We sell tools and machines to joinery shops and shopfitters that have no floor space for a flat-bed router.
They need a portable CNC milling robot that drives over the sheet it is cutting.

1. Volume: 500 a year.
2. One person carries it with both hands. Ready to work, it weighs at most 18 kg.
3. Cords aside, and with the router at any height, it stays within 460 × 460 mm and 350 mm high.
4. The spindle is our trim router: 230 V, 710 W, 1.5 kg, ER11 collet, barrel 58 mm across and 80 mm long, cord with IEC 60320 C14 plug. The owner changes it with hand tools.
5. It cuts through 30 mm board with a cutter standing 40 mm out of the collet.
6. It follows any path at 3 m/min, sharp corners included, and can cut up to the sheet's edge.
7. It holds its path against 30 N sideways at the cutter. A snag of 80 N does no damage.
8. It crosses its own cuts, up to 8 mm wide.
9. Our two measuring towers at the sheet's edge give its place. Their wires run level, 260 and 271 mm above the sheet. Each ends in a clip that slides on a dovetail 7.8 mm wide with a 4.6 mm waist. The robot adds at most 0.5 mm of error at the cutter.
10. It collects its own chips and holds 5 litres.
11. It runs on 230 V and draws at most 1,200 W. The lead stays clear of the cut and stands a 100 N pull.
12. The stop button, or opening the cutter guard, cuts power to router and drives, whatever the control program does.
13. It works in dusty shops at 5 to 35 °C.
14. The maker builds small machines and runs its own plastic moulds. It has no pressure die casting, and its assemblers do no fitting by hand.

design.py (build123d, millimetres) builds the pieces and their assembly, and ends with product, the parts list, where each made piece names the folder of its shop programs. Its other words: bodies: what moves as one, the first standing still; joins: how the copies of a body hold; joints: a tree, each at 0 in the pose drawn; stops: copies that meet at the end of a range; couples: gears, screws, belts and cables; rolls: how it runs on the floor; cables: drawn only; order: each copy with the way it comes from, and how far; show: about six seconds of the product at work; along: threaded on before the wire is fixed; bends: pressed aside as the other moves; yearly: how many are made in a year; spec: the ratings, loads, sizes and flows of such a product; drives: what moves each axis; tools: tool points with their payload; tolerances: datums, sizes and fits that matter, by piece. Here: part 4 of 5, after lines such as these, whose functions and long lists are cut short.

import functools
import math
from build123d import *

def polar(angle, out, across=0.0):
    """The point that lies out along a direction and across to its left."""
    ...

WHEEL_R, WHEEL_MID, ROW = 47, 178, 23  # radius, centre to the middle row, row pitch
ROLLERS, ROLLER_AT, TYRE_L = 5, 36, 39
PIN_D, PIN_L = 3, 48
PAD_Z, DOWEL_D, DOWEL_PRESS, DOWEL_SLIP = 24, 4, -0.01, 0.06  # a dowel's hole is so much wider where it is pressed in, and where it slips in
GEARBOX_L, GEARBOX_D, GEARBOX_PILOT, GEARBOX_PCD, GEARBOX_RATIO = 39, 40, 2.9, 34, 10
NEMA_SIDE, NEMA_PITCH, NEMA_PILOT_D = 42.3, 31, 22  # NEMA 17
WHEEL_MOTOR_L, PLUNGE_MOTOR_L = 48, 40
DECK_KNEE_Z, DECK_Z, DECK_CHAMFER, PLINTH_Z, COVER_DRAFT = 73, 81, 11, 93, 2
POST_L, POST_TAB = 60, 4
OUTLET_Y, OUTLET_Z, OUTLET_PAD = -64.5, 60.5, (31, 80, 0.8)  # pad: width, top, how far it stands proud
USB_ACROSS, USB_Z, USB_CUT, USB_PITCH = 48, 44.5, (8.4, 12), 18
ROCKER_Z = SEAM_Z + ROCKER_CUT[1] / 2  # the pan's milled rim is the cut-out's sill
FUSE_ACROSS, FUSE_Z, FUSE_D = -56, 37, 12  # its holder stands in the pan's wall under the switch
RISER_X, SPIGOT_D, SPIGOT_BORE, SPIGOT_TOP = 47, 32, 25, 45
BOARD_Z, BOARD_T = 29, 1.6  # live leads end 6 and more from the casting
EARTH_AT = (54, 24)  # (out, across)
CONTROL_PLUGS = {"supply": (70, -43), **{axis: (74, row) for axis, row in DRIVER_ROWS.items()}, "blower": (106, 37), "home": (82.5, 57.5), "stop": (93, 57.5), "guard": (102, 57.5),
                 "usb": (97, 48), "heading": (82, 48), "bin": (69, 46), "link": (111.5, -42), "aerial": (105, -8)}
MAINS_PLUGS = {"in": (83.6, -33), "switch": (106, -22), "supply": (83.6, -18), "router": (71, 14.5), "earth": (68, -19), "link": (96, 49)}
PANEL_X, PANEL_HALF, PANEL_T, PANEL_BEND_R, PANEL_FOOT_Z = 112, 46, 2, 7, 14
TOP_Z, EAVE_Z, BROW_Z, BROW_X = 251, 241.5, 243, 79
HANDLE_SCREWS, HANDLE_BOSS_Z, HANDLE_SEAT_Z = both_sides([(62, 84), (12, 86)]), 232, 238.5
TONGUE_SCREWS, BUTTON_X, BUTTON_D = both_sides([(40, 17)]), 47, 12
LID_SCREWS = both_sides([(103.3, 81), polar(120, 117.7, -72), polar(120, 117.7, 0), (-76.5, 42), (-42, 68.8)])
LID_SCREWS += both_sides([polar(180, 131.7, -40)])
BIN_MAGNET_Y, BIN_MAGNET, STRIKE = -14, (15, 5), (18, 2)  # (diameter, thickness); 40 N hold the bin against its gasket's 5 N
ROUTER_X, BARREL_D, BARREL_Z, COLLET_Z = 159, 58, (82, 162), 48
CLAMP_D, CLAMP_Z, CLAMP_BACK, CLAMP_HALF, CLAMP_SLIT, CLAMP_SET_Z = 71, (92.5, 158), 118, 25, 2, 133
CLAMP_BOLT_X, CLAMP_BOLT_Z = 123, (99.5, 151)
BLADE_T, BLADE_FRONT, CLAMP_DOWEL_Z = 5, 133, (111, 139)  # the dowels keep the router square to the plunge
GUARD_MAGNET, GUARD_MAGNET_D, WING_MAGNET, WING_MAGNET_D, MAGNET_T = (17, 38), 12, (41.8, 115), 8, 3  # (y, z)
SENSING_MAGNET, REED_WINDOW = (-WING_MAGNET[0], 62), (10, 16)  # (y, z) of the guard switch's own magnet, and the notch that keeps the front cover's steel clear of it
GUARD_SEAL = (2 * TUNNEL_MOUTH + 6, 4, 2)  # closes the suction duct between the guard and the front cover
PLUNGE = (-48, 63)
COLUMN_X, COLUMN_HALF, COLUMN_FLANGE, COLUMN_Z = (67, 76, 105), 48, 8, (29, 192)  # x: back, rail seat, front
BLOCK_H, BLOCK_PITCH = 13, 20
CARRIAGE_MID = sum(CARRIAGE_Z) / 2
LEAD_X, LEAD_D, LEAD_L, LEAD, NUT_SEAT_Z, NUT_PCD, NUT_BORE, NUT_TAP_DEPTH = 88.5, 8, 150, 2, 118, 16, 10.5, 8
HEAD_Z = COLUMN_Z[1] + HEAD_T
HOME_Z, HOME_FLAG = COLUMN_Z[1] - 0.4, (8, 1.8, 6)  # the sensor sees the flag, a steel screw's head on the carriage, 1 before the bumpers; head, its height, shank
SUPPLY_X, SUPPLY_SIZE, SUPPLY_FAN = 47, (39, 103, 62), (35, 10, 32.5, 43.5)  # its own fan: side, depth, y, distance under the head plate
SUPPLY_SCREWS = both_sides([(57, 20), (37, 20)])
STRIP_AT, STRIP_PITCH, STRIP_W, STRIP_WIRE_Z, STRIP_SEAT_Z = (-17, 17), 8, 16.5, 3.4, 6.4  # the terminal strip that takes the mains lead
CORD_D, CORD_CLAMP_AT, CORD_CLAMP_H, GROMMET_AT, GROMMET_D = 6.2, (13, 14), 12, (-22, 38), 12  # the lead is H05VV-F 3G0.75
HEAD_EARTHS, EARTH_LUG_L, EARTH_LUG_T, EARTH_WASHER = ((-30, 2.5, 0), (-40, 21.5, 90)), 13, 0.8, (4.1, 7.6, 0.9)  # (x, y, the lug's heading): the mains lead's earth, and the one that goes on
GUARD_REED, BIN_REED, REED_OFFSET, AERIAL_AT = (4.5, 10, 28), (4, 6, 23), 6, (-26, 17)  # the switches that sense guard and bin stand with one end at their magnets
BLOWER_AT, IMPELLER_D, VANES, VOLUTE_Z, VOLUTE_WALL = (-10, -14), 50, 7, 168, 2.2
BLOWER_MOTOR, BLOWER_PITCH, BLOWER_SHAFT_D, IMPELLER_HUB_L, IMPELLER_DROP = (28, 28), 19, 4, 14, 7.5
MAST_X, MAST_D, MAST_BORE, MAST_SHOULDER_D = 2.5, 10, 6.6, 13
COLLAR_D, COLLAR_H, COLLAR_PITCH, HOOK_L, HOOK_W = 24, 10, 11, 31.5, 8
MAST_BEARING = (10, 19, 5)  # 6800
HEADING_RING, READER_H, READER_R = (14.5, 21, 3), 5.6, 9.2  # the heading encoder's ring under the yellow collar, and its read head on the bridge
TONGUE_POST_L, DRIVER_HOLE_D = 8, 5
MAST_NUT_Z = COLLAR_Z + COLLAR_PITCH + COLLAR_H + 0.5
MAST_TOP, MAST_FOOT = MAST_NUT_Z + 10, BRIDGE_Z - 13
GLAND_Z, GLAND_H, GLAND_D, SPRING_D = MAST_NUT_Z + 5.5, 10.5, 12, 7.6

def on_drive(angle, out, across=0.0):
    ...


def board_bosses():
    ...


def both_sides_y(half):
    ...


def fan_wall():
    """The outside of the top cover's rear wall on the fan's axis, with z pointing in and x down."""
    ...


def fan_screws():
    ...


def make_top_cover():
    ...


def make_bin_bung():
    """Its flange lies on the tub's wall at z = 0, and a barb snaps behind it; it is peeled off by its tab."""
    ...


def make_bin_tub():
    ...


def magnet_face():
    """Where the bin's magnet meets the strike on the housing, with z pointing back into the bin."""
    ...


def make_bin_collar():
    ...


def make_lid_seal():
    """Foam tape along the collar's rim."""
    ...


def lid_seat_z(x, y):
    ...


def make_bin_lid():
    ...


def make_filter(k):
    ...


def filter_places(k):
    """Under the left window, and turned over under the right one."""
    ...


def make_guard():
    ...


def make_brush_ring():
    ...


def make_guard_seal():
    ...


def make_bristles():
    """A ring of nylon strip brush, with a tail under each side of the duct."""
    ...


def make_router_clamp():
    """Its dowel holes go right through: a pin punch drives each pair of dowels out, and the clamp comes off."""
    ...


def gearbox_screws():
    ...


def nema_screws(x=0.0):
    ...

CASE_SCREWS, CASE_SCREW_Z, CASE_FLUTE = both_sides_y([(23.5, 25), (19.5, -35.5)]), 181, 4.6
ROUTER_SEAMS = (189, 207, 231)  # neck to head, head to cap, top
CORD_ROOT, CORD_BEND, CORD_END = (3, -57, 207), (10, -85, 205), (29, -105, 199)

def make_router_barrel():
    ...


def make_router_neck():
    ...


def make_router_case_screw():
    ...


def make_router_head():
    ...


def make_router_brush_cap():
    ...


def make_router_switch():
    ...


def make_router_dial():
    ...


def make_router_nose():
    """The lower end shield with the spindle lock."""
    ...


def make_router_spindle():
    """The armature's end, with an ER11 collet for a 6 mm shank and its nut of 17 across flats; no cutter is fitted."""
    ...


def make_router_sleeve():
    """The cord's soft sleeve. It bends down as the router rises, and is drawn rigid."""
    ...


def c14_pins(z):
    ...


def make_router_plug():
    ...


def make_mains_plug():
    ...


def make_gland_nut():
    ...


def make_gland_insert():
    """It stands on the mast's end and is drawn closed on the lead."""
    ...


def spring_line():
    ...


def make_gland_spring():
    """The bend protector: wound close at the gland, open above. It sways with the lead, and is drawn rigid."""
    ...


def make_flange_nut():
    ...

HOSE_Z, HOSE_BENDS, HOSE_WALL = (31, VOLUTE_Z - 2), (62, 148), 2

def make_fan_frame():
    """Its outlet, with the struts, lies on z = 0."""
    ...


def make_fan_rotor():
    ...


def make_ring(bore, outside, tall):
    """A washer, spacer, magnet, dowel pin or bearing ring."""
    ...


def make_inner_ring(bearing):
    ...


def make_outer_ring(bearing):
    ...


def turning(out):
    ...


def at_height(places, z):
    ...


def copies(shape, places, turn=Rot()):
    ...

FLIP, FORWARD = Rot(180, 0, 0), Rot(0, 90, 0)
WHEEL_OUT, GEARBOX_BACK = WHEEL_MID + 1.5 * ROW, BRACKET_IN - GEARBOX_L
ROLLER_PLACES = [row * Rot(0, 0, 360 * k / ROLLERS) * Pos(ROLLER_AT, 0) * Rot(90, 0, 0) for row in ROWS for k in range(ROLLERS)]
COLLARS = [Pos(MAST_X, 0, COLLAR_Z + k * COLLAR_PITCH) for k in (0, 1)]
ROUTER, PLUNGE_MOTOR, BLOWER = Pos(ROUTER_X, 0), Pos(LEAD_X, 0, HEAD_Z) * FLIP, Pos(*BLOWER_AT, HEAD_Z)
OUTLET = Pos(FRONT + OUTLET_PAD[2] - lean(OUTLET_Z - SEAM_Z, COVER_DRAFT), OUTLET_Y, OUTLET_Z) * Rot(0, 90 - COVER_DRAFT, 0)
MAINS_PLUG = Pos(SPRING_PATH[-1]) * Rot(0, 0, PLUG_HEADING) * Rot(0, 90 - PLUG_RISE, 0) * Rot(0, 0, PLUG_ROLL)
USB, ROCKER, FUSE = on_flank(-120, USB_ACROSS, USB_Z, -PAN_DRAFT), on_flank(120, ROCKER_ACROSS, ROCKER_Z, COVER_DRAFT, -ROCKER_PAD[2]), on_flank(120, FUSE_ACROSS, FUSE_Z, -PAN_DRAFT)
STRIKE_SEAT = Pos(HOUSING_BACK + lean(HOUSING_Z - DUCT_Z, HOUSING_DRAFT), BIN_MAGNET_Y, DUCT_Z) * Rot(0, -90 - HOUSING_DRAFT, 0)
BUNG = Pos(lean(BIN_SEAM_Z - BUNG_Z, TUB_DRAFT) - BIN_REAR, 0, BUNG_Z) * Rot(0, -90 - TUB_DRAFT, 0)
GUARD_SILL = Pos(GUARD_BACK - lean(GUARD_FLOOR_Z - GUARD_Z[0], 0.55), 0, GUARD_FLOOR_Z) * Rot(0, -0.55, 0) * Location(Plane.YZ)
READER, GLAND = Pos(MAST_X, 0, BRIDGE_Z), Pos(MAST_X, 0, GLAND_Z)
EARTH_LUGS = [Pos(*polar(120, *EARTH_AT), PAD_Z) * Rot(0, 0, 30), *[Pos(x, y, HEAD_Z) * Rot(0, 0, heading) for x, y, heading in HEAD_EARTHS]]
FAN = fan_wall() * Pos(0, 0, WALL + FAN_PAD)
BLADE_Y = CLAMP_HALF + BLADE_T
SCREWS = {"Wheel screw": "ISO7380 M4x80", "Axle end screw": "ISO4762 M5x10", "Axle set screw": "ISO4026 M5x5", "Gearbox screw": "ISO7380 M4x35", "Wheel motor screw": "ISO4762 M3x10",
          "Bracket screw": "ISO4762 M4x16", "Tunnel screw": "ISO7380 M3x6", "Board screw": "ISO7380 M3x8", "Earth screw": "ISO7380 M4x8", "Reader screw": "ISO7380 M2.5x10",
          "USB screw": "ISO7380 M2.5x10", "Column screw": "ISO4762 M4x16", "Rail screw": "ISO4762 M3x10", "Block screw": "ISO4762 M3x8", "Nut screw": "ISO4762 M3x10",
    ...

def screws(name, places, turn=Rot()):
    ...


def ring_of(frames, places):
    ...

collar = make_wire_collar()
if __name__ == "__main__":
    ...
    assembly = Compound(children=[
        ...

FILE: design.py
        STRIKE_SEAT * make_ring(0, *STRIKE),  # Bin strike-1
        Pos() * make_top_cover(),  # Top cover-1
        FAN * make_fan_frame(),  # Fan frame-1
        FAN * make_fan_rotor(),  # Fan rotor-1
        *screws("Fan screw", ring_of([fan_wall()], fan_screws()), FLIP),  # Fan screw
        *screws("Handle screw", at_height(HANDLE_SCREWS, HANDLE_SEAT_Z)),  # Handle screw
        COLLARS[0] * collar,  # Yellow collar-1
        COLLARS[0] * make_ring(*HEADING_RING),  # Heading ring-1
        COLLARS[1] * collar,  # Grey collar-1
        *copies(make_inner_ring(MAST_BEARING), COLLARS, Pos(0, 0, COLLAR_H - MAST_BEARING[2])),  # Collar bearing inner
        *copies(make_outer_ring(MAST_BEARING), COLLARS, Pos(0, 0, COLLAR_H - MAST_BEARING[2])),  # Collar bearing outer
        COLLARS[0] * Pos(0, 0, COLLAR_H) * make_ring(MAST_D + 0.1, 12.8, COLLAR_PITCH - MAST_BEARING[2]),  # Collar spacer-1
        COLLARS[1] * Pos(0, 0, COLLAR_H) * make_ring(MAST_D + 0.1, 12.8, 0.5),  # Collar shim-1
        Pos(MAST_X, 0, MAST_NUT_Z) * make_flange_nut(),  # Collar nut-1
        GLAND * make_gland_nut(),  # Gland nut-1
        GLAND * make_gland_insert(),  # Gland insert-1
        Pos() * make_gland_spring(),  # Gland spring-1
        MAINS_PLUG * make_mains_plug(),  # Mains plug-1
        Pos() * make_router_clamp(),  # Router clamp-1
        *screws("Clamp screw", [Pos(CLAMP_BOLT_X, -BLADE_Y, z) for z in CLAMP_BOLT_Z], Rot(90, 0, 0)),  # Clamp screw
        *screws("Clamp set screw", [Pos(ROUTER_X + BARREL_D / 2 + 6, 0, CLAMP_SET_Z)], FORWARD),  # Clamp set screw
        ROUTER * make_router_barrel(),  # Router barrel-1
        ROUTER * make_router_neck(),  # Router neck-1
        ROUTER * make_router_head(),  # Router head-1
        ROUTER * make_router_switch(),  # Router switch-1
        ROUTER * make_router_dial(),  # Router dial-1
        ROUTER * make_router_nose(),  # Router nose-1
        ROUTER * make_router_spindle(),  # Router spindle-1
        ROUTER * make_router_sleeve(),  # Router sleeve-1
        *copies(make_router_brush_cap(), [ROUTER * Rot(0, 0, angle) * Pos(32, 0, ROUTER_SEAMS[0]) for angle in (0, 180)], FORWARD),  # Router brush cap
        *copies(make_router_case_screw(), [ROUTER * Pos(*at, CASE_SCREW_Z) for at in CASE_SCREWS]),  # Router case screw
        OUTLET * Pos(0, 0, 3) * make_router_plug(),  # Router plug-1
        Pos() * make_guard(),  # Guard-1
        *copies(make_ring(0, GUARD_MAGNET_D, MAGNET_T), [Pos(PANEL_X, *at) for at in both_sides_y([GUARD_MAGNET])], FORWARD),  # Guard magnet
        *copies(make_ring(0, WING_MAGNET_D, MAGNET_T), [Pos(PANEL_X, *at) for at in both_sides_y([WING_MAGNET])], FORWARD),  # Wing magnet
        Pos(PANEL_X, *SENSING_MAGNET) * FORWARD * make_ring(0, WING_MAGNET_D, MAGNET_T),  # Sensing magnet-1
        GUARD_SILL * Pos(0, GUARD_SEAL[1] / 2, -GUARD_SEAL[2]) * make_guard_seal(),  # Guard seal-1
        Pos() * make_brush_ring(),  # Brush ring-1
        ROUTER * make_bristles(),  # Bristles-1
        Pos() * make_bin_tub(),  # Bin tub-1
        Pos() * make_bin_collar(),  # Bin collar-1
        magnet_face() * make_ring(0, *BIN_MAGNET),  # Bin magnet-1
        BUNG * make_bin_bung(),  # Bin bung-1
        Pos() * make_lid_seal(),  # Lid seal-1
        Pos() * make_bin_lid(),  # Bin lid-1
        *screws("Lid screw", [Pos(*at, lid_seat_z(*at)) for at in LID_SCREWS]),  # Lid screw
        *copies(make_filter(0), filter_places(0)),  # Front filter
        *copies(make_filter(1), filter_places(1)),  # Side filter
        *copies(make_filter(2), filter_places(2)),  # Rear filter
    ])


# ---- The product
def named(piece, *numbers):
    """Copies by their numbers."""
    return [f"{piece}-{n}" for n in numbers]


def share(piece, count, k=0):
    """The k-th run of count copies."""
    return named(piece, *range(k * count + 1, (k + 1) * count + 1))


def way(place, direction=(0, 0, 1)):
    """A direction of a place, in the robot's frame."""
    return [round(v, 5) for v in (place * Pos(direction)).position - place.position]


def spot(place, at=(0, 0, 0)):
    return [round(v, 3) for v in (place * Pos(at)).position]


def tapped(d, pitch, places, depth, direction=(0, 0, -1), male=False):
    return [{"male": male, "d": d, "pitch": pitch, "from": list(Vector(at)), "to": list(Vector(at) + Vector(direction) * depth)} for at in places]


def made(folder, material, finish, **more):
    return {"folder": folder, "material": material, "finish": finish, **more}


def bought(name, material, finish, grams, **more):
    return {"bought": name, "material": material, "finish": finish, "grams": grams, **more}


def put(names, start=None, travel=None, **more):
    step = {"put": [names] if isinstance(names, str) else names, **more}
    return {**step, "from": list(start), "travel": travel} if start else step


ABOVE, BELOW, AHEAD, BEHIND, LEFT, RIGHT = (0, 0, 1), (0, 0, -1), (1, 0, 0), (-1, 0, 0), (0, 1, 0), (0, -1, 0)
WHITE, SLATE, BLACK, SMOKE, YELLOW = "#dde1de plastic", "#28343b plastic", "#1b1c1e plastic", "#55514f plastic", "#f7c600 plastic"
WHEEL_MOTOR = "hybrid stepper motor 42 x 48 with JST socket, D shaft 5, 1.5 A, 0.55 N m"
GEARBOX = "planetary gearbox 42 mm for NEMA 17, 10:1, 8 arcmin, 8 N m, shaft 10"
LEAD_MOTOR = "hybrid stepper motor 42 x 40 with JST socket and lead screw Tr8 x 2 x 150, 1.5 A"
GUIDE = "profile rail and carriage miniature 12, long, 158 long, 3.72 kN"
BLOWER_UNIT = "brushless motor 28 x 28 with built-in driver and speed signal, 24 V 100 W, 30000 rpm"
TRIM_ROUTER = "trim router with universal motor, 230 V 710 W, double insulated, 13000 to 33000 rpm, ER11"
MAINS_LEAD = "mains lead H05VV-F 3G0.75, 250 V 6 A, with IEC 60320 C14 plug and spring gland M10 x 1"
REED_SWITCH = "self-adhesive reed switch {2} x {1} x {0} with leads, normally open, 100 V 0.5 A"
HOOD_FAN = "axial fan 40 x 40 x 15, 12 V 2 W, 21 m3/h, 190 Pa, ball bearings"
TERMINAL_STRIP = "terminal strip, 3 poles, 2.5 mm2, 450 V, 24 A"
ROUTER_PARTS = [*[f"Router {part}-1" for part in ("barrel", "neck", "head", "switch", "dial", "nose", "sleeve")], *share("Router brush cap", 2), *share("Router case screw", 4)]
FILTER_NAMES = ("Front filter", "Side filter", "Rear filter")
GUARD_MAGNETS = [*share("Guard magnet", 2), *share("Wing magnet", 2), "Sensing magnet-1"]
WHEELS = ("right wheel", "left wheel", "rear wheel")

pieces = {
    "Base pan": made("base_pan", "aluminium A356", "#b9b5b0 aluminium"),
    "Tunnel plate": made("tunnel_plate", "stainless steel 430", "stainless steel"),
    "Lower cover": made("lower_cover", "PC-ABS V0", WHITE),
    "Louvre": made("louvre", "PC-ABS V0", "#b4b9ba plastic"),
    "Louvre filter": made("louvre_filter", "foam", "#6c7072 foam"),
    "Handle housing": made("handle_housing", "PC-ABS V0", SLATE),
    "Top cover": made("top_cover", "PC-ABS V0", WHITE),
    "Front cover": made("front_cover", "stainless steel 430", "stainless steel"),
    "Bin tub": made("bin_tub", "PC", SMOKE),  # tub and collar are smoked and half clear, and hold 3.7 litres; the finish is opaque
    "Bin collar": made("bin_collar", "PC", SMOKE),
    "Bin lid": made("bin_lid", "ABS", "#3a464d plastic"),
    **{name: made(name.lower().replace(" ", "_"), "felt", "#a9aba9 felt") for name in FILTER_NAMES},
    "Bin gasket": made("bin_gasket", "foam", "black foam"),
    "Guard seal": made("guard_seal", "foam", "grey foam"),
    "Bin bung": made("bin_bung", "rubber EPDM", "#2b2c2e rubber"),
    "Guard": made("guard", "PC", "clear"),
    "Brush ring": made("brush_ring", "ABS", "#3b3d40 plastic"),
    "Wheel star": made("wheel_star", "PA6-GF30", "#263038 plastic"),
    "Roller core": made("roller_core", "acetal (POM)", "#cfc9b4 plastic"),
    "Roller tyre": made("roller_tyre", "TPU", "#18191b rubber"),
    "Wheel hub": made("wheel_hub", "free-cutting steel 11SMnPb30", "zinc steel"),
    "Axle": made("axle", "steel C45", "blackened steel"),
    "Axle seal": made("axle_seal", "felt", "grey felt"),
    "Drive bracket": made("drive_bracket", "aluminium 6061-T6", "aluminium"),
    "Column": made("column", "aluminium 6061-T6", "aluminium"),
    "Carriage": made("carriage", "aluminium 6061-T6", "aluminium"),
    "Right blade": made("right_blade", "stainless steel 304", "stainless steel"),
    "Left blade": made("left_blade", "stainless steel 304", "stainless steel"),
    "Router clamp": made("router_clamp", "aluminium 6061-T6", "anodised aluminium"),
    "Head plate": made("head_plate", "mild steel S235", "zinc steel"),
    "Volute": made("volute", "PA6-GF30", BLACK),
    "Impeller": made("impeller", "PA6-GF30", "#c9c4b5 plastic"),
    "Mast bridge": made("mast_bridge", "galvanised steel DX51D", "zinc steel"),
    "Mast": made("mast", "stainless steel 303", "stainless steel"),
    "Yellow collar": made("wire_collar", "ABS", YELLOW),
    "Grey collar": made("wire_collar", "ABS", "#5f6a74 plastic"),
    "Controller board": made("controller_board", "FR4", "green"),
    "Mains board": made("mains_board", "FR4", "green"),
    "Wheel motor": bought(WHEEL_MOTOR, "die-cast aluminium", "aluminium", 53, threads=tapped(3, 0.5, nema_screws(), 4.5)),
    "Wheel motor stator": bought(WHEEL_MOTOR, "laminated steel", "black paint", 313),
    "Wheel motor shaft": bought(WHEEL_MOTOR, "stainless steel 303", "ground steel", 4),
    "Gearbox case": bought(GEARBOX, "steel", "blackened steel", 235, threads=tapped(4, 0.7, gearbox_screws(), 10)),
    "Gearbox sun": bought(GEARBOX, "steel", "ground steel", 18),
    "Gearbox output": bought(GEARBOX, "steel", "ground steel", 47),
    "Plunge motor": bought(LEAD_MOTOR, "die-cast aluminium", "aluminium", 54, threads=tapped(3, 0.5, nema_screws(), 4.5)),
    "Plunge motor stator": bought(LEAD_MOTOR, "laminated steel", "black paint", 220),
    "Lead screw": bought(LEAD_MOTOR, "stainless steel 304", "rolled steel", 51, threads=tapped(LEAD_D, LEAD, [(0, 0, 3)], LEAD_L - 3, ABOVE, True)),
    "Lead nut": bought("flanged lead screw nut Tr8 x 2", "brass", "brass", 14, threads=tapped(LEAD_D, LEAD, [(0, 0, 3.5)], 15)),
    "Rail": bought(GUIDE, "bearing steel", "ground steel", 103),
    "Guide block": bought(GUIDE, "bearing steel", "ground steel", 54, threads=tapped(3, 0.5, [(BLOCK_H, a * BLOCK_PITCH / 2, b * BLOCK_PITCH / 2) for a in (-1, 1) for b in (-1, 1)], 3.5, BEHIND)),
    "Blower motor": bought(BLOWER_UNIT, "aluminium", "black paint", 72, threads=tapped(3, 0.5, [(side * BLOWER_PITCH / 2, 0) for side in (-1, 1)], 4, ABOVE)),
    "Blower shaft": bought(BLOWER_UNIT, "steel", "ground steel", 5.4, threads=tapped(3, 0.5, [(0, 0, 0.8 - IMPELLER_DROP - IMPELLER_HUB_L)], 6.3, male=True)),
    "Hose": bought("polyurethane suction hose 32 x 36", "TPU", "#8d9296 rubber", 40, tube=SPIGOT_D + 2 * HOSE_WALL),
    "Hose clip": bought("ear hose clip 36", "stainless steel 304", "stainless steel", 5),
    "Power supply": bought("enclosed power supply 230 V to 24 V 200 W, 8.4 A up to 50 C, 103 x 62 x 39, with its own fan and a protected fan output", "aluminium", "aluminium", 345,
                           threads=tapped(3, 0.5, [(x - SUPPLY_X, y) for x, y in SUPPLY_SCREWS], 4)),
    "Fan frame": bought(HOOD_FAN, "PBT-GF30", BLACK, 16), "Fan rotor": bought(HOOD_FAN, "PBT-GF30", BLACK, 10),
    "Fuse holder": bought("panel fuse holder M12, touch-proof, 250 V, with fuse 5 x 20 T 6.3 A", "pa66", BLACK, 7, threads=tapped(FUSE_D, 1, [(0, 0, 0)], 11, male=True)),
    "Fuse holder nut": bought("panel nut M12 x 1, 14 across flats", "pa66", BLACK, 0.3, threads=tapped(FUSE_D, 1, [(0, 0, 0)], 3, ABOVE)),
    "Gap pad": bought("thermal gap pad 70 x 10 x 2, 3 W/m K", "silicone", "#7f93a8 rubber", 4),
    "Heading ring": bought("encoder ring magnet 21 x 14.5 x 3, diametric", "neodymium", "nickel", 4),
    "Heading reader": bought("off-axis magnetic angle encoder, read head with two opposed sensors and socket, absolute, 15 bit, SSI, 3.3 V", "FR4", "green", 2),
    "Guard switch": bought(REED_SWITCH.format(*GUARD_REED), "ABS", "grey plastic", 2), "Bin switch": bought(REED_SWITCH.format(*BIN_REED), "ABS", "white plastic", 1),
    "Home flag": bought("slotted large pan head screw DIN 921 M3 x 6", "steel", "zinc steel", 1, threads=tapped(3, 0.5, [(0, 0, 0)], HOME_FLAG[2], male=True)),
    "Home sensor": bought("inductive proximity switch M8 x 1, NPN, 24 V, flush, 2 mm", "brass", "nickel", 14, threads=tapped(8, 1, [(0, 0, 0)], 28, ABOVE, True)),
    "Stop button": bought("panel push button 12 mm, latching, normally closed, 24 V 2 A", "plastic", YELLOW, 7, threads=tapped(BUTTON_D, 0.75, [(0, 0, 0)], 14, male=True)),
    "Mains switch": bought("rectangular rocker switch 21 x 15, cut-out 19.2 x 13, 1-pole, 10 A", "pa66", BLACK, 4),
    "USB socket": bought("panel USB Mini-B socket with two M2.5 ears", "tinned steel", "nickel", 9, threads=tapped(2.5, 0.45, [(side * USB_PITCH / 2, -0.5) for side in (-1, 1)], 4)),
    "Router outlet": bought("snap-in appliance outlet IEC 60320 sheet F, 250 V 10 A", "pa66", BLACK, 12),
    "Router plug": bought("moulded plug IEC 60320 C14, 250 V 10 A, on the router's cord", "PVC", BLACK, 35),
    "Router barrel": bought(TRIM_ROUTER, "aluminium", "polished aluminium", 820),
    "Router neck": bought(TRIM_ROUTER, "die-cast aluminium", "#70777a paint", 260),
    "Router head": bought(TRIM_ROUTER, "PA6-GF30", "#3d4648 plastic", 290),
    "Router switch": bought(TRIM_ROUTER, "PA6", YELLOW, 1),
    "Router dial": bought(TRIM_ROUTER, "PA6", YELLOW, 1),
    "Router nose": bought(TRIM_ROUTER, "die-cast aluminium", "#4a4e50 paint", 33),
    "Router spindle": bought(TRIM_ROUTER, "steel", "blackened steel", 80),
    "Router sleeve": bought(TRIM_ROUTER, "PVC", BLACK, 9),
    "Router brush cap": bought(TRIM_ROUTER, "bakelite", BLACK, 3),
    "Router case screw": bought(TRIM_ROUTER, "steel", "zinc steel", 0.3),
    "Gland nut": bought(MAINS_LEAD, "brass", "nickel", 4, threads=tapped(MAST_D, 1, [(0, 0, 0)], MAST_TOP - GLAND_Z + 0.8, ABOVE)),
    "Gland insert": bought(MAINS_LEAD, "rubber NBR", "black rubber", 0.1),
    "Gland spring": bought(MAINS_LEAD, "spring steel", "nickel", 7),
    "Mains plug": bought(MAINS_LEAD, "PVC", "#26282a plastic", 30),
    "Cord bush": bought("insulating end bush M10 x 1, female, for lamp tube", "PA6", "white plastic", 0.6, threads=tapped(MAST_D, 1, [(0, 0, 0)], 4.5, ABOVE)),
    "Cord clamp": bought("cord clamp, base and bar, for round cable 6 to 7", "PA6", "white plastic", 1.5),
    "Grommet": bought("rubber grommet, bore 8, for a hole of 12 in a wall of 5", "rubber EPDM", "black rubber", 1),
    "Collar nut": bought("hexagon flange nut M10 x 1, thin, 13 across flats", "steel", "zinc steel", 3, threads=tapped(MAST_D, 1, [(0, 0, 0)], 5, ABOVE)),
    "Collar spacer": bought("spacer sleeve 10 x 12.8 x 6", "steel", "zinc steel", 2),
    "Collar shim": bought("shim ring 10 x 12.8 x 0.5", "steel", "steel", 0.2),
    "Bristles": bought("ring strip brush 90 x 8 with two tails, nylon bristles", "nylon bristle", "#101010 felt", 6),
    "Slot brush": bought("self-adhesive slot brush 10 x 193, two rows of nylon bristles", "nylon bristle", "#101010 felt", 2, flexible=True),
    "Lid seal": bought("self-adhesive foam tape 3 x 3, closed cell", "foam", "black foam", 2),
    "Limiter": bought("flanged compression limiter for M4, knurled, 6 x 8", "steel", "zinc steel", 1.3),
    "Tongue post": bought("male-female hexagon standoff M3 x 8 + 6, 5.5 across flats, brass", "brass", "brass", 1.78, threads=tapped(3, 0.5, [(0, 0, -0.75)], 5.25, male=True) + tapped(3, 0.5, [(0, 0, TONGUE_POST_L)], 6)),
    "Post": bought("male-female hexagon standoff M4 x 60 + 8, 7 across flats, brass", "brass", "brass", 21, threads=tapped(4, 0.7, [(0, 0, 0)], 8, male=True) + tapped(4, 0.7, [(0, 0, POST_L)], 9)),
    "Aerial": bought("self-adhesive 2.4 GHz aerial 40 x 10 with U.FL lead", "polyimide", BLACK, 1),
    "Earth lug": bought("ring terminal M4, 1.5 mm2", "tinned copper", "tin", 1),
    "Earth washer": bought("spring lock washer M4, DIN 127 B, 4.1 x 7.6 x 0.9", "spring steel", "zinc steel", 0.2),
    "Bin strike": bought("self-adhesive steel strike disc 18 x 2 for magnets", "steel", "zinc steel", 4),
    "Terminal strip": bought(TERMINAL_STRIP, "pa6", "white plastic", 2.6),
    "Terminal tubes": bought(TERMINAL_STRIP, "brass", "brass", 2.6),
    "Impeller washer": {"bought": "ISO7089 M3"}, "Impeller nut": {"bought": "ISO10511 M3"}, "Bridge washer": {"bought": "ISO7089 M4"},
    "Key": bought("parallel key DIN6885 A 4 x 4 x 10, steel C45", "steel C45", "bright steel", 1.15),
    "Axle end washer": bought("large washer ISO 7093 M5", "steel", "zinc steel", 1.5),
    "Axle bearing inner": {"bought": "BEARING 6803"}, "Axle bearing outer": {"bought": "BEARING 6803"},
    "Collar bearing inner": {"bought": "BEARING 6800"}, "Collar bearing outer": {"bought": "BEARING 6800"},
    "Roller pin": {"bought": f"ISO2338 {PIN_D}x{PIN_L}"}, "Dowel": {"bought": f"ISO2338 {DOWEL_D}x12"}, "Blade dowel": {"bought": f"ISO2338 {DOWEL_D}x{2 * BLADE_T}"}, "Bumper": {"bought": "FOOT 10x3"},
    "Bin magnet": {"bought": f"MAGNET {BIN_MAGNET[0]}x{BIN_MAGNET[1]}"}, "Guard magnet": {"bought": f"MAGNET {GUARD_MAGNET_D}x{MAGNET_T}"},
    **{name: {"bought": f"MAGNET {WING_MAGNET_D}x{MAGNET_T}"} for name in ("Wing magnet", "Sensing magnet")},
    "Mast nut": {"bought": "ISO4035 M10x1"}, "Sensor nut": {"bought": "ISO4035 M8x1"},
    **{name: {"bought": size, "finish": "zinc steel"} for name, size in SCREWS.items()},
    **{name: bought(f"long button head socket screw M4 x {length}, A2", "stainless steel 304", "stainless steel", length / 10, threads=tapped(4, 0.7, [(0, 0, 20 - length)], 20, male=True))
       for name, length in (("Wheel screw", 80), ("Clamp screw", 60))},
}

bodies = {"frame": ["Base pan-1"],
          "carriage": ["Carriage-1", "Lead nut-1", "Router clamp-1", "Clamp set screw-1", *ROUTER_PARTS, *share("Guide block", 2), *share("Block screw", 8), *share("Nut screw", 4),
                       "Right blade-1", "Left blade-1", *share("Blade screw", 6), *share("Blade dowel", 8), *share("Clamp screw", 2), "Home flag-1"],
          "lead screw": ["Lead screw-1"], "spindle": ["Router spindle-1"], "impeller": ["Impeller-1", "Blower shaft-1", "Impeller washer-1", "Impeller nut-1"], "fan": ["Fan rotor-1"],
          "yellow collar": ["Yellow collar-1", "Collar bearing outer-1", "Heading ring-1"], "grey collar": ["Grey collar-1", "Collar bearing outer-2"],
          "bin": ["Bin tub-1", "Bin collar-1", "Bin lid-1", "Lid seal-1", *share("Lid screw", len(LID_SCREWS)), "Bin magnet-1", "Bin bung-1", *[copy for name in FILTER_NAMES for copy in share(name, 2)]],
          "guard": ["Guard-1", "Guard seal-1", "Brush ring-1", "Bristles-1", *GUARD_MAGNETS]}
joints = [{"name": "plunge", "type": "slide", "on": "frame", "moves": "carriage", "at": [LEAD_X, 0, CARRIAGE_MID], "axis": ABOVE, "range": PLUNGE},
          {"name": "lead screw", "type": "hinge", "on": "frame", "moves": "lead screw", "at": [LEAD_X, 0, HEAD_Z], "axis": ABOVE},
          {"name": "spindle", "type": "hinge", "on": "carriage", "moves": "spindle", "at": [ROUTER_X, 0, BARREL_Z[0]], "axis": BELOW},
          {"name": "blower", "type": "hinge", "on": "frame", "moves": "impeller", "at": [*BLOWER_AT, HEAD_Z], "axis": ABOVE},
          {"name": "fan", "type": "hinge", "on": "frame", "moves": "fan", "at": spot(FAN), "axis": way(FAN)},
          *[{"name": name, "type": "hinge", "on": "frame", "moves": name, "at": spot(place), "axis": ABOVE} for name, place in zip(("yellow collar", "grey collar"), COLLARS)],
          {"name": "bin", "type": "slide", "on": "frame", "moves": "bin", "at": [0, 0, DECK_Z], "axis": BEHIND, "range": [0, 340], "comes_out": True, "holds_by": ["Bin magnet-1", "Bin strike-1"]},
          {"name": "guard", "type": "slide", "on": "frame", "moves": "guard", "at": [PANEL_X, 0, GUARD_MAGNET[1]], "axis": AHEAD, "range": [0, 100], "loose": True}]
# The guard hangs on its two pegs; four magnets draw it to the front cover with about 47 N, against 13 N of its seal. It is taken off to change the cutter.
# A fifth magnet gives the guard switch about 140 ampere-turns through the cover's notch, against 10 to 25 that close it; it opens with the guard about 12 off.
couples = [{"follows": "lead screw", "drive": "plunge", "ratio": -360 / LEAD, "between": ["Lead screw-1", "Lead nut-1"]}]
drives = [{"joint": "plunge", "by": ["Plunge motor-1", "Lead screw-1"], "rated": 200, "peak": 300, "speed": 20},
          {"joint": "spindle", "by": ["Router barrel-1", "Router spindle-1"], "rated": 0.2, "peak": 0.5, "speed": 198000},
          {"joint": "blower", "by": ["Blower motor-1", "Blower shaft-1"], "rated": 0.027, "peak": 0.05, "speed": 180000}]  # about 15 litres a second, 21 m/s in the tunnel
joins = [*[[dowel, "Base pan-1", "press"] for dowel in share("Dowel", 8)], *[[dowel, "Column-1", "press"] for dowel in named("Dowel", 9, 10)],
         *[[dowel, "Right blade-1", "press"] for dowel in named("Blade dowel", 1, 2, 5, 6)], *[[dowel, "Left blade-1", "press"] for dowel in named("Blade dowel", 3, 4, 7, 8)],
         *[[limiter, "Handle housing-1", "press"] for limiter in share("Limiter", 4)], *[[seal, "Base pan-1", "glue"] for seal in share("Axle seal", 3)],
         *[[bumper, "Base pan-1", "glue"] for bumper in share("Bumper", 2)], *[[bumper, "Head plate-1", "glue"] for bumper in share("Bumper", 2, 1)],
         *[[clip, "Hose-1", "clamp"] for clip in share("Hose clip", 2)], ["Hose-1", "Base pan-1", "press"], ["Hose-1", "Volute-1", "press"],
         *[[copy, "Volute-1", "glue"] for copy in ("Bin gasket-1", "Bin switch-1", "Aerial-1")], ["Guard switch-1", "Column-1", "glue"], ["Gap pad-1", "Base pan-1", "glue"], ["Grommet-1", "Head plate-1", "snap"],
         *[[brush, "Front cover-1", "glue"] for brush in share("Slot brush", 2)], *[[f"Louvre filter-{n}", f"Louvre-{n}", "glue"] for n in (1, 2)],
         ["Lid seal-1", "Bin collar-1", "glue"], ["Heading ring-1", "Yellow collar-1", "glue"],
         *[[louvre, "Lower cover-1", "glue"] for louvre in share("Louvre", 2)], ["Mains switch-1", "Lower cover-1", "snap"], ["Router outlet-1", "Lower cover-1", "snap"],
         ["Router plug-1", "Router outlet-1", "press"], ["Router clamp-1", "Router barrel-1", "clamp"],
         ["Bin strike-1", "Handle housing-1", "glue"], ["Bin magnet-1", "Bin collar-1", "glue"], ["Bin bung-1", "Bin tub-1", "snap"],
         ["Bin collar-1", "Bin tub-1", "glue"], *[[copy, "Bin lid-1", "glue"] for name in FILTER_NAMES for copy in share(name, 2)],
         *[[magnet, "Guard-1", "glue"] for magnet in GUARD_MAGNETS], ["Guard seal-1", "Guard-1", "glue"], ["Brush ring-1", "Guard-1", "glue"], ["Bristles-1", "Brush ring-1", "glue"],
         ["Collar bearing outer-1", "Yellow collar-1", "press"], ["Collar bearing outer-2", "Grey collar-1", "press"]]
drive_steps, wheel_steps = [], []
for k, (wheel, axle) in enumerate(zip(WHEELS, turning(0))):
    n, out, back, rotor = k + 1, way(axle), way(axle, BELOW), wheel + " rotor"
    inner, outer, stars = share("Axle bearing inner", 2, k), share("Axle bearing outer", 2, k), share("Wheel star", 6, k)
    bodies[wheel] = [*[f"{name}-{n}" for name in ("Axle", "Gearbox output", "Axle set screw", "Key", "Wheel hub", "Axle end washer", "Axle end screw")],
                     *inner, *stars, *share("Roller pin", 3 * ROLLERS, k), *share("Wheel screw", 3, k)]
    bodies[rotor] = [f"Wheel motor shaft-{n}", f"Gearbox sun-{n}"]
    joints += [{"name": wheel, "type": "hinge", "on": "frame", "moves": wheel, "at": spot(axle, (0, 0, WHEEL_MID)), "axis": out},
               {"name": rotor, "type": "hinge", "on": "frame", "moves": rotor, "at": spot(axle, (0, 0, GEARBOX_BACK)), "axis": out}]
    couples.append({"follows": rotor, "drive": wheel, "ratio": GEARBOX_RATIO, "between": [f"Gearbox sun-{n}", f"Gearbox output-{n}"], "unit": True})
    drives.append({"joint": wheel, "by": [f"Wheel motor-{n}", f"Wheel motor shaft-{n}"], "rated": 2.6, "peak": 5.2, "speed": 75})
    joins += [*[[ring, f"Axle-{n}", "press"] for ring in inner], [f"Gearbox sun-{n}", f"Wheel motor shaft-{n}", "press"]]
    drive_steps += [{"group": f"axle {n}", "steps": [put(f"Axle-{n}"), put([inner[0], outer[0]], back, 10), put([inner[1], outer[1]], out, 90), put(f"Key-{n}", way(axle, AHEAD), 10)]},
                    {"group": f"drive {n}", "steps": [put([f"Gearbox {part}-{n}" for part in ("case", "sun", "output")]),
                                                      put([f"Wheel motor{part}-{n}" for part in ("", " stator", " shaft")], back, 30), put(share("Wheel motor screw", 4, k), out, 50),
                                                      put(f"@axle {n}", out, 25), put(f"Axle set screw-{n}", way(axle, AHEAD), 15), put(f"Drive bracket-{n}", out, 110),
                                                      put(share("Gearbox screw", 4, k), out, 45)]},
                    put(f"@drive {n}", ABOVE, 60), put(share("Bracket screw", 4, k), ABOVE, 45), put(f"Axle seal-{n}", out, 75)]
    stack_steps = [put(f"Wheel hub-{n}")]
    for row in (2, 1, 0):
        numbers = range(ROLLERS * (3 * k + row) + 1, ROLLERS * (3 * k + row + 1) + 1)
        for r in numbers:
            place = ROLLER_PLACES[r - 1]
            bodies[f"roller {r}"] = [f"Roller core-{r}", f"Roller tyre-{r}"]
            joints.append({"name": f"roller {r}", "type": "hinge", "on": wheel, "moves": f"roller {r}", "at": spot(place), "axis": way(place)})
            joins.append([f"Roller tyre-{r}", f"Roller core-{r}", "overmould"])
            wheel_steps.append({"group": f"roller {r}", "steps": [put(f"Roller core-{r}"), put(f"Roller tyre-{r}", way(place), 45), put(f"Roller pin-{r}", way(place), 50)]})
        stack_steps += [put(stars[2 * row + 1], out, 20), *[put(f"@roller {r}", out, 25) for r in numbers], put(stars[2 * row], out, 25)]
    wheel_steps += [{"group": wheel, "steps": [*stack_steps, put(share("Wheel screw", 3, k), out, 80)]}, put("@" + wheel, out, 80), put(f"Axle end washer-{n}", out, 15), put(f"Axle end screw-{n}", out, 20)]

order = [
    put("Base pan-1"), put("Tunnel plate-1", BELOW, 10), put(share("Tunnel screw", 4), BELOW, 12), put(share("Dowel", 8), ABOVE, 30), put([*share("Bumper", 2), "Gap pad-1"], ABOVE, 30),
    put("Fuse holder-1", way(FUSE), 35), put("Fuse holder nut-1", way(FUSE, BELOW), 26),
    *drive_steps,
    put(["Controller board-1", "Mains board-1", "Earth lug-1"], ABOVE, 50), put("Earth washer-1", ABOVE, 50), put([*share("Board screw", len(board_bosses())), "Earth screw-1"], ABOVE, 50),
    put("USB socket-1", ABOVE, 20), put(share("USB screw", 2), way(USB), 12), put(share("Post", 4), ABOVE, 45),
    {"group": "hose", "steps": [put("Hose-1"), put("Hose clip-1", BELOW, 15), put("Hose clip-2", ABOVE, 15)]}, put("@hose", ABOVE, 40),
    {"group": "head", "steps": [put("Head plate-1"), put(share("Bumper", 2, 1), BELOW, 10), put(["Blower motor-1", "Blower shaft-1"], ABOVE, 25), put(share("Blower motor screw", 2), BELOW, 15),
                                put("Impeller-1", BELOW, 20), put("Impeller washer-1", BELOW, 10), put("Impeller nut-1", BELOW, 10), put("Volute-1", BELOW, 25),
                                put(share("Volute screw", 3), BELOW, 15), put(["Aerial-1", "Bin switch-1"], BELOW, 25), put("Grommet-1", ABOVE, 10),
                                put("Power supply-1", BELOW, 20), put(share("Supply screw", 4), ABOVE, 15),
                                put(["Plunge motor-1", "Plunge motor stator-1", "Lead screw-1"], ABOVE, 160), put(share("Plunge motor screw", 4), BELOW, 15),
                                put("Home sensor-1", ABOVE, 15), put("Sensor nut-1", ABOVE, 30),
                                put(["Terminal strip-1", "Terminal tubes-1"], ABOVE, 20), put(share("Strip screw", 2), ABOVE, 20), put("Cord clamp-1", ABOVE, 15), put(share("Cord clamp screw", 2), ABOVE, 20),
                                put(named("Earth lug", 2, 3), ABOVE, 10), put(named("Earth washer", 2, 3), ABOVE, 10), put(share("Head earth screw", 2), ABOVE, 15)]},
    {"group": "mast", "steps": [put("Mast bridge-1"), put("Mast-1", ABOVE, 15), put("Mast nut-1", BELOW, 15), put("Cord bush-1", BELOW, 10),
                                put("Heading reader-1", RIGHT, 20), put([*share("Reader screw", 2), *share("Tongue post", 2)], ABOVE, 15)]},
    {"group": "carriage", "steps": [put("Carriage-1"), put("Lead nut-1", ABOVE, 25), put([*share("Nut screw", 4), "Home flag-1"], ABOVE, 20),
                                    put("Right blade-1", RIGHT, 10), put([*share("Blade dowel", 2), *share("Blade screw", 3)], RIGHT, 20),
                                    put("Left blade-1", LEFT, 10), put([*share("Blade dowel", 2, 1), *share("Blade screw", 3, 1)], LEFT, 20)]},

    {"group": "tower", "steps": [put("Column-1"), put(named("Dowel", 9, 10), ABOVE, 15),
                                 put(["Rail-1", "Guide block-1"], AHEAD, 35), put(["Rail-2", "Guide block-2"], AHEAD, 35), put(named("Rail screw", 1, 2, 5, 6, 7, 8, 11, 12), AHEAD, 35),
                                 put(named("Rail screw", 3, 4, 9, 10), AHEAD, 35, aside={block: [0, 0, 50] for block in share("Guide block", 2)}),
                                 put("@carriage", AHEAD, 35), put(share("Block screw", 8), AHEAD, 50), put("Guard switch-1", AHEAD, 10), put("@head", ABOVE, 150), put(share("Head screw", 4), ABOVE, 50),
                                 put("@mast", ABOVE, 45), put(share("Bridge washer", 4), ABOVE, 60), put(share("Bridge screw", 4), ABOVE, 60)]},
    put("@tower", ABOVE, 145), put(share("Column screw", 4), BELOW, 30),
    {"group": "front cover", "steps": [put("Front cover-1"), put(share("Slot brush", 2), BEHIND, 10)]},
    put("@front cover", AHEAD, 100, path=[[0, 0, 1], [100, 0, 0]]), put(share("Front cover screw", 2), AHEAD, 12), put([*share("Tongue screw", 2), "Stop button-1"], ABOVE, 25),
    # Every plug is in its socket before the lower cover comes down. The leads of switch and outlet hang out of its notches; both are wired outside, and snapped in
    {"group": "lower cover", "steps": [put("Lower cover-1"), *[put(f"{piece}-{n}", (*polar(angle, 1), 0), 20) for n, angle in ((1, 60), (2, -60)) for piece in ("Louvre", "Louvre filter")]]},
    put("@lower cover", ABOVE, 245), put(share("Deck screw", 4), ABOVE, 45), put("Mains switch-1", way(ROCKER), 25), put("Router outlet-1", way(OUTLET), 30),
    {"group": "housing", "steps": [put("Handle housing-1"), put(share("Limiter", 4), ABOVE, 20)]},
    put("@housing", ABOVE, 200), put(share("Housing screw", 4), ABOVE, 160), put(["Bin gasket-1", "Bin strike-1"], BEHIND, 15),
    {"group": "top cover", "steps": [put("Top cover-1"), put(["Fan frame-1", "Fan rotor-1"], BELOW, 45), put(share("Fan screw", 2), way(FAN, BELOW), 15)]},
    put("@top cover", ABOVE, 95), put(share("Handle screw", 4), ABOVE, 30),
    {"group": "yellow collar", "steps": [put("Yellow collar-1"), put(["Collar bearing inner-1", "Collar bearing outer-1"], ABOVE, 10), put("Heading ring-1", BELOW, 10)]},
    {"group": "grey collar", "steps": [put("Grey collar-1"), put(["Collar bearing inner-2", "Collar bearing outer-2"], ABOVE, 10)]},
    put("@yellow collar", ABOVE, 35), put("Collar spacer-1", ABOVE, 25), put("@grey collar", ABOVE, 25), put("Collar shim-1", ABOVE, 15), put("Collar nut-1", ABOVE, 15),
    # The lead is threaded through gland, nut, collars and top cover, and clamped and wired to its earth screw and the terminal strip, before these come down; it stands last here
    put(["Gland nut-1", "Gland insert-1", "Gland spring-1", "Mains plug-1"], ABOVE, 10),
    *wheel_steps,
    put("Router clamp-1", AHEAD, 25), put(share("Blade dowel", 2, 2), RIGHT, 15), put(share("Blade dowel", 2, 3), LEFT, 15), put(share("Clamp screw", 2), RIGHT, 70), put([*ROUTER_PARTS, "Router spindle-1"], ABOVE, 115),
    put("Clamp set screw-1", AHEAD, 12), put("Router plug-1", way(OUTLET), 20),
    {"group": "guard", "steps": [put("Guard-1"), put(GUARD_MAGNETS, BEHIND, 10), put("Brush ring-1", BELOW, 20), put("Bristles-1", BELOW, 10), put("Guard seal-1", BEHIND, 10)]}, put("@guard", AHEAD, 100),
    {"group": "lid", "steps": [put("Bin lid-1"), *[put(copy, BELOW, 30) for name in FILTER_NAMES for copy in share(name, 2)]]},
    {"group": "bin", "steps": [put("Bin tub-1"), put("Bin collar-1", ABOVE, 15), put("Bin magnet-1", AHEAD, 10), put("Bin bung-1", way(BUNG), 10), put("Lid seal-1", ABOVE, 15),
                               put("@lid", ABOVE, 50), put(share("Lid screw", len(LID_SCREWS)), ABOVE, 30)]},
    put("@bin", BEHIND, 340),
]


def cable(d, colour, *corners):
    """A cable that runs straight from corner to corner on the frame, with bends of three diameters' radius and more."""
    points = [Vector(p) for p in corners]
    ways = [(b - a).normalized() for a, b in zip(points, points[1:])]
    stations = [(points[0], ways[0])]
    for point, before, after in zip(points[1:], ways, ways[1:]):
        run = 3.2 * d * math.tan(math.radians(before.get_angle(after)) / 2)
        stations += [(point - before * run, before), (point + after * run, after)]
    return through(d, colour, *[("frame", *station) for station in (*stations, (points[-1], ways[-1]))])


def leads(d, colours, *corners):
    """Leads side by side."""
    points = [Vector(p) for p in corners]
    ways = [(b - a).normalized() for a, b in zip(points, points[1:])]
    sides = [ways[0].cross(ways[1]).normalized() * (1.1 * d)]
    for before, after in zip(ways, [*ways[1:], ways[-1]]):
        sides.append(sides[-1] - before * (sides[-1].dot(before + after) / before.dot(before + after)))
    return [cable(d, colour, *[point + side * (k - (len(colours) - 1) / 2) for point, side in zip(points, sides)]) for k, colour in enumerate(colours)]


def through(d, colour, *stations):
    return {"d": d, "finish": colour + " rubber", "through": [[body, [round(v, 1) for v in Vector(at)], [round(v, 3) for v in Vector(along).normalized()]] for body, at, along in stations]}


def left(out, across, z):
    """A point over the mains board."""
    return (*polar(120, out, across), z)


def right(out, across, z):
    """A point over the controller board."""
    return (*polar(-120, out, across), z)


def to_mains(plug, z, across=0.0):
    out, middle = MAINS_PLUGS[plug]
    return left(out, middle + across, z), left(out, middle + across, BOARD_Z + BOARD_T)


def to_control(plug, z, across=0.0):
    out, middle = CONTROL_PLUGS[plug]
    return right(out, middle + across, z), right(out, middle + across, BOARD_Z + BOARD_T)


def from_motor(angle, z):
    x, y = on_drive(angle, GEARBOX_BACK - WHEEL_MOTOR_L + 4.5)
    return (x, y, WHEEL_R + NEMA_SIDE / 2 + 3), (x, y, z)


def outlet_tails(pin, across, colour):
    """One core of the outlet's cable, where it leaves the sheath at each end."""
    tab, (near, far), y = spot(OUTLET, c14_pins(-26)[pin]), OUTLET_RUN, (-1, -1, 1)[pin] * 1.3
    start = Vector(near[0]) + Vector(0, y, (1.3, -1.3, 0)[pin])
    return (through(MAINS_CORE_D, colour, ("frame", tab, way(OUTLET, BELOW)), ("frame", start, Vector(near[1]) - Vector(near[0]))),
            cable(MAINS_CORE_D, colour, Vector(far[-1]) + Vector(polar(210, across / 4)), *to_mains("router", far[-1][2], across)))


def from_sheath(colour, aside, end):
    """One core of the mains lead, from the cord clamp to its terminal."""
    return through(MAINS_CORE_D, colour, ("frame", Vector(SHEATH_END) + Vector(0, aside), BEHIND), *[("frame", Vector(end) + Vector(out, 0), BEHIND) for out in (2.5, 0)])


def to_grommet(colour, start, heading, z, aside):
    """One core of the cable that goes on down to the mains board."""
    rise, over = Vector(start) + Vector(heading), Vector(GROMMET_AT) + Vector(aside)
    return cable(MAINS_CORE_D, colour, start, rise, (rise.X, rise.Y, z), (over.X, over.Y, z), (over.X, over.Y, HEAD_Z + 6))


def on_strip(pole, out):
    return STRIP_AT[0] + out, STRIP_AT[1] + STRIP_PITCH * pole, HEAD_Z + STRIP_WIRE_Z


def on_lug(k):
    return spot(EARTH_LUGS[k], (EARTH_LUG_L, 0, 1.8))


def down_front(x, z):
    """Over the head plate's right edge and down beside the supply."""
    return (x, -40, HEAD_Z + 7), (x, -55.3, HEAD_Z + 7), (x, -55.3, z)


def down_rear(x):
    """Over the head plate's right edge behind the housing screw, and down."""
    return (x, -40, HEAD_Z + 7), (x, -53, HEAD_Z + 7), (x, -53, 150)


# Electrics
# 230 V, 5.2 A: mains plug, lead through gland, mast and cord clamp, terminal strip, mains board (varistor, X2 capacitor), with the panel fuse (T 6.3 A) and the rocker switch in the live core.
#   It feeds the power supply (1 A) and the router outlet (3.1 A). Two relays in series switch the outlet: the two-pole one hangs on the stop loop, the other on the controller.
#   An optocoupler reports the outlet's voltage, so a welded contact is found at the next stop. The link cable carries both coils and this signal.
#   Every mains run that passes other leads is sheathed; bare cores stand only at the terminals, and between fuse, switch and board.
#   The lead's earth core goes straight to a screw of its own on the head plate, which is bolted to column, pan, front cover and mast.
#   From a second screw there, earth goes on by the mains board to the supply and the outlet, and once more to a stud on the pan.
# 24 V, 8.4 A: power supply to the controller board's fuse (8 A).
#   Stop loop, 50 mA, and home sensor, behind a fast fuse of their own (250 mA): stop button and guard switch in series feed the coils of the drive relay and of the router's two-pole relay.
#   An open loop also disables the stepper drivers by a transistor, and the controller reads it, so neither a welded contact nor the program defeats it.
# 24 V drive rail, 6 A, behind the drive relay (16 A); the controller senses the rail and starts nothing by itself:
#   three wheel motors and the plunge motor, 1.5 A a phase, each from its TMC2226 driver (2 A, 2.8 A peak) by one twisted pair a phase; the drivers report heat and stall;
#   blower motor, 4.2 A, from a transistor, and only while the bin switch is closed; its third lead gives its speed, and so a jam.
#   When the robot is pushed by hand the motors charge this rail; a brake clamp, which needs no supply, holds it at 27.5 V, and takes up to 4 A.
# 3.3 V, 1 A: converter on the controller board, for the radio module with its aerial, the drivers' logic, the gyro, the heading encoder and USB.
# 12 V, 0.5 A: the power supply's fan output, for its own fan and the one in the top cover (0.17 A). That one draws about 3 litres a second
#   in at the louvres, over boards, motors and supply, and out behind the bin, and keeps the air in the hood within about 12 K of the room's.
# Place and heading: the two towers, which are sold apart, measure their wires and so give the mast's place. The yellow collar points at its tower, and the gyro bridges the wire's sway.
#   The heading encoder reads the collar's angle with two opposed sensors. Before a job, one turn on the spot against the gyro maps what error is left,
#   and two test plunges from opposite headings give its zero. The heading is then good to about 0.1 degrees, 0.3 at the cutter.
# The home sensor takes 24 V ahead of the relay and pulls an input low. No axis has a brake: the lead screw locks itself.
# Leads end in keyed plugs; only the four motor sockets are alike. Each is drawn as a plain cable down to its socket
SUPPLY_Z, PHASES, MAINS_CORE_D = COLUMN_Z[1] - SUPPLY_SIZE[2] - 6, ("orange", "yellow"), 2.3
OUTLET_RUN = [(69, OUTLET_Y, 64), (52, -61, 72)], [(21, -35, 76), (21, 33, 76), (-27, 37, 74)]  # the outlet's cable, over the front motors to the mains board
LOOP_R, LOOP_Z, LOOP_HEADING = 19.5, HEAD_Z + CORD_CLAMP_H / 2, -56  # the lead's slack: with the gland undone, the top cover lifts 100 on it and uncovers clamp and terminal strip
LOOP_START = Vector(MAST_X, 0, LOOP_Z) + Vector(polar(LOOP_HEADING, LOOP_R))
LOOP_CENTRE, SHEATH_END = LOOP_START + Vector(polar(LOOP_HEADING + 90, LOOP_R)), (CORD_CLAMP_AT[0] - 6, CORD_CLAMP_AT[1], LOOP_Z)
cables = [
    through(CORD_D, "black", *[("frame", spring_line() @ at, -(spring_line() % at)) for at in (1, 0.8, 0.6, 0.4, 0.2, 0)], *[("frame", (MAST_X, 0, z), BELOW) for z in (TOP_Z, LOOP_Z + LOOP_R)],
            *[("frame", LOOP_CENTRE + Vector(polar(angle - 90, LOOP_R)), polar(angle, 1)) for angle in (LOOP_HEADING, 0, 45, 90, 135, 180)], ("frame", SHEATH_END, BEHIND)),
    from_sheath("green", -1.5, on_lug(1)), from_sheath("blue", 0, on_strip(0, STRIP_W / 2 - 3)), from_sheath("brown", 1.5, on_strip(1, STRIP_W / 2 - 3)),
    to_grommet("green", on_lug(2), (0, 7.5), HEAD_Z + 17, (-1.5, 1)),
    *[to_grommet(colour, on_strip(pole, 3 - STRIP_W / 2), (-10.5, 0), HEAD_Z + up, aside) for pole, colour, up, aside in ((0, "blue", 18.5, (0.5, -1.5)), (1, "brown", 22, (1.2, 1.2)))],
    cable(CORD_D, "white", (*GROMMET_AT, HEAD_Z + 6), (*GROMMET_AT, 160), (-2, 40, 112), (-2, 42, 84), *to_mains("in", 62)),
    through(7, "black", ("carriage", Vector(CORD_END) + Vector(ROUTER_X + 1, -0.7, -0.5), (0.75, -0.55, -0.4)), ("carriage", (223, -128, 169), (0.6, -0.35, -0.72)), ("frame", (245, -139, 134), (0.36, -0.1, -0.93)),
            ("frame", (249, -129, 96), (-0.15, 0.55, -0.82)), ("frame", (228, -96, 69), (-0.56, 0.76, -0.33)), ("frame", spot(OUTLET, (0, 0, 73)), way(OUTLET, BELOW))),
    cable(4, "black", (SUPPLY_X - 8, -38, SUPPLY_Z), (SUPPLY_X - 8, -38, 98), (-43, -30, 91), *to_control("supply", 56)),
    cable(5, "white", (SUPPLY_X - 8, 38, SUPPLY_Z), (SUPPLY_X - 8, 38, 104), (-20, 30, 90), *to_mains("supply", 64)),
    cable(2.5, "green", left(EARTH_AT[0], EARTH_AT[1] - 13, PAD_Z + 1.8), left(EARTH_AT[0], EARTH_AT[1] - 21.5, PAD_Z + 1.8), left(EARTH_AT[0], EARTH_AT[1] - 21.5, 54), *to_mains("earth", 54)),
    cable(2.5, "brown", spot(FUSE, (3, 0, -31)), spot(FUSE, (3, 0, -40)), spot(FUSE, (3, 0, -40))[:2] + [56], *to_mains("switch", 52, -4)),
    cable(2.5, "brown", spot(FUSE, (-3, 0, -31)), spot(FUSE, (-3, 0, -40)), spot(FUSE, (-3, 0, -40))[:2] + [72], left(66, -50, 72), left(66, -58, ROCKER_Z), spot(ROCKER, (0, 0, -20))),
    cable(2.5, "brown", spot(ROCKER, (7, 0, -20)), spot(ROCKER, (7, 0, -31)), left(94, -51, 73), left(100, -8, 73), left(106, -6, 56), *to_mains("switch", 48, 4)),
    cable(CORD_D, "white", *OUTLET_RUN[0], *OUTLET_RUN[1]), *outlet_tails(0, 7.5, "brown"), *outlet_tails(1, 0, "blue"), *outlet_tails(2, -7.5, "green"),
    cable(3.5, "grey", *to_mains("link", 62)[::-1], (-100, 22, 74), (-100, -30, 74), *to_control("link", 58)),
    *leads(2, PHASES, *from_motor(180, 84), (-36, -26, 84), *to_control("rear wheel", 58)),
    *leads(2, PHASES, *from_motor(60, 82), (-8, 0, 94), (-22, -32, 88), *to_control("left wheel", 60)),
    *leads(2, PHASES, *from_motor(-60, 82), (-24, -42, 82), *to_control("right wheel", 60)),
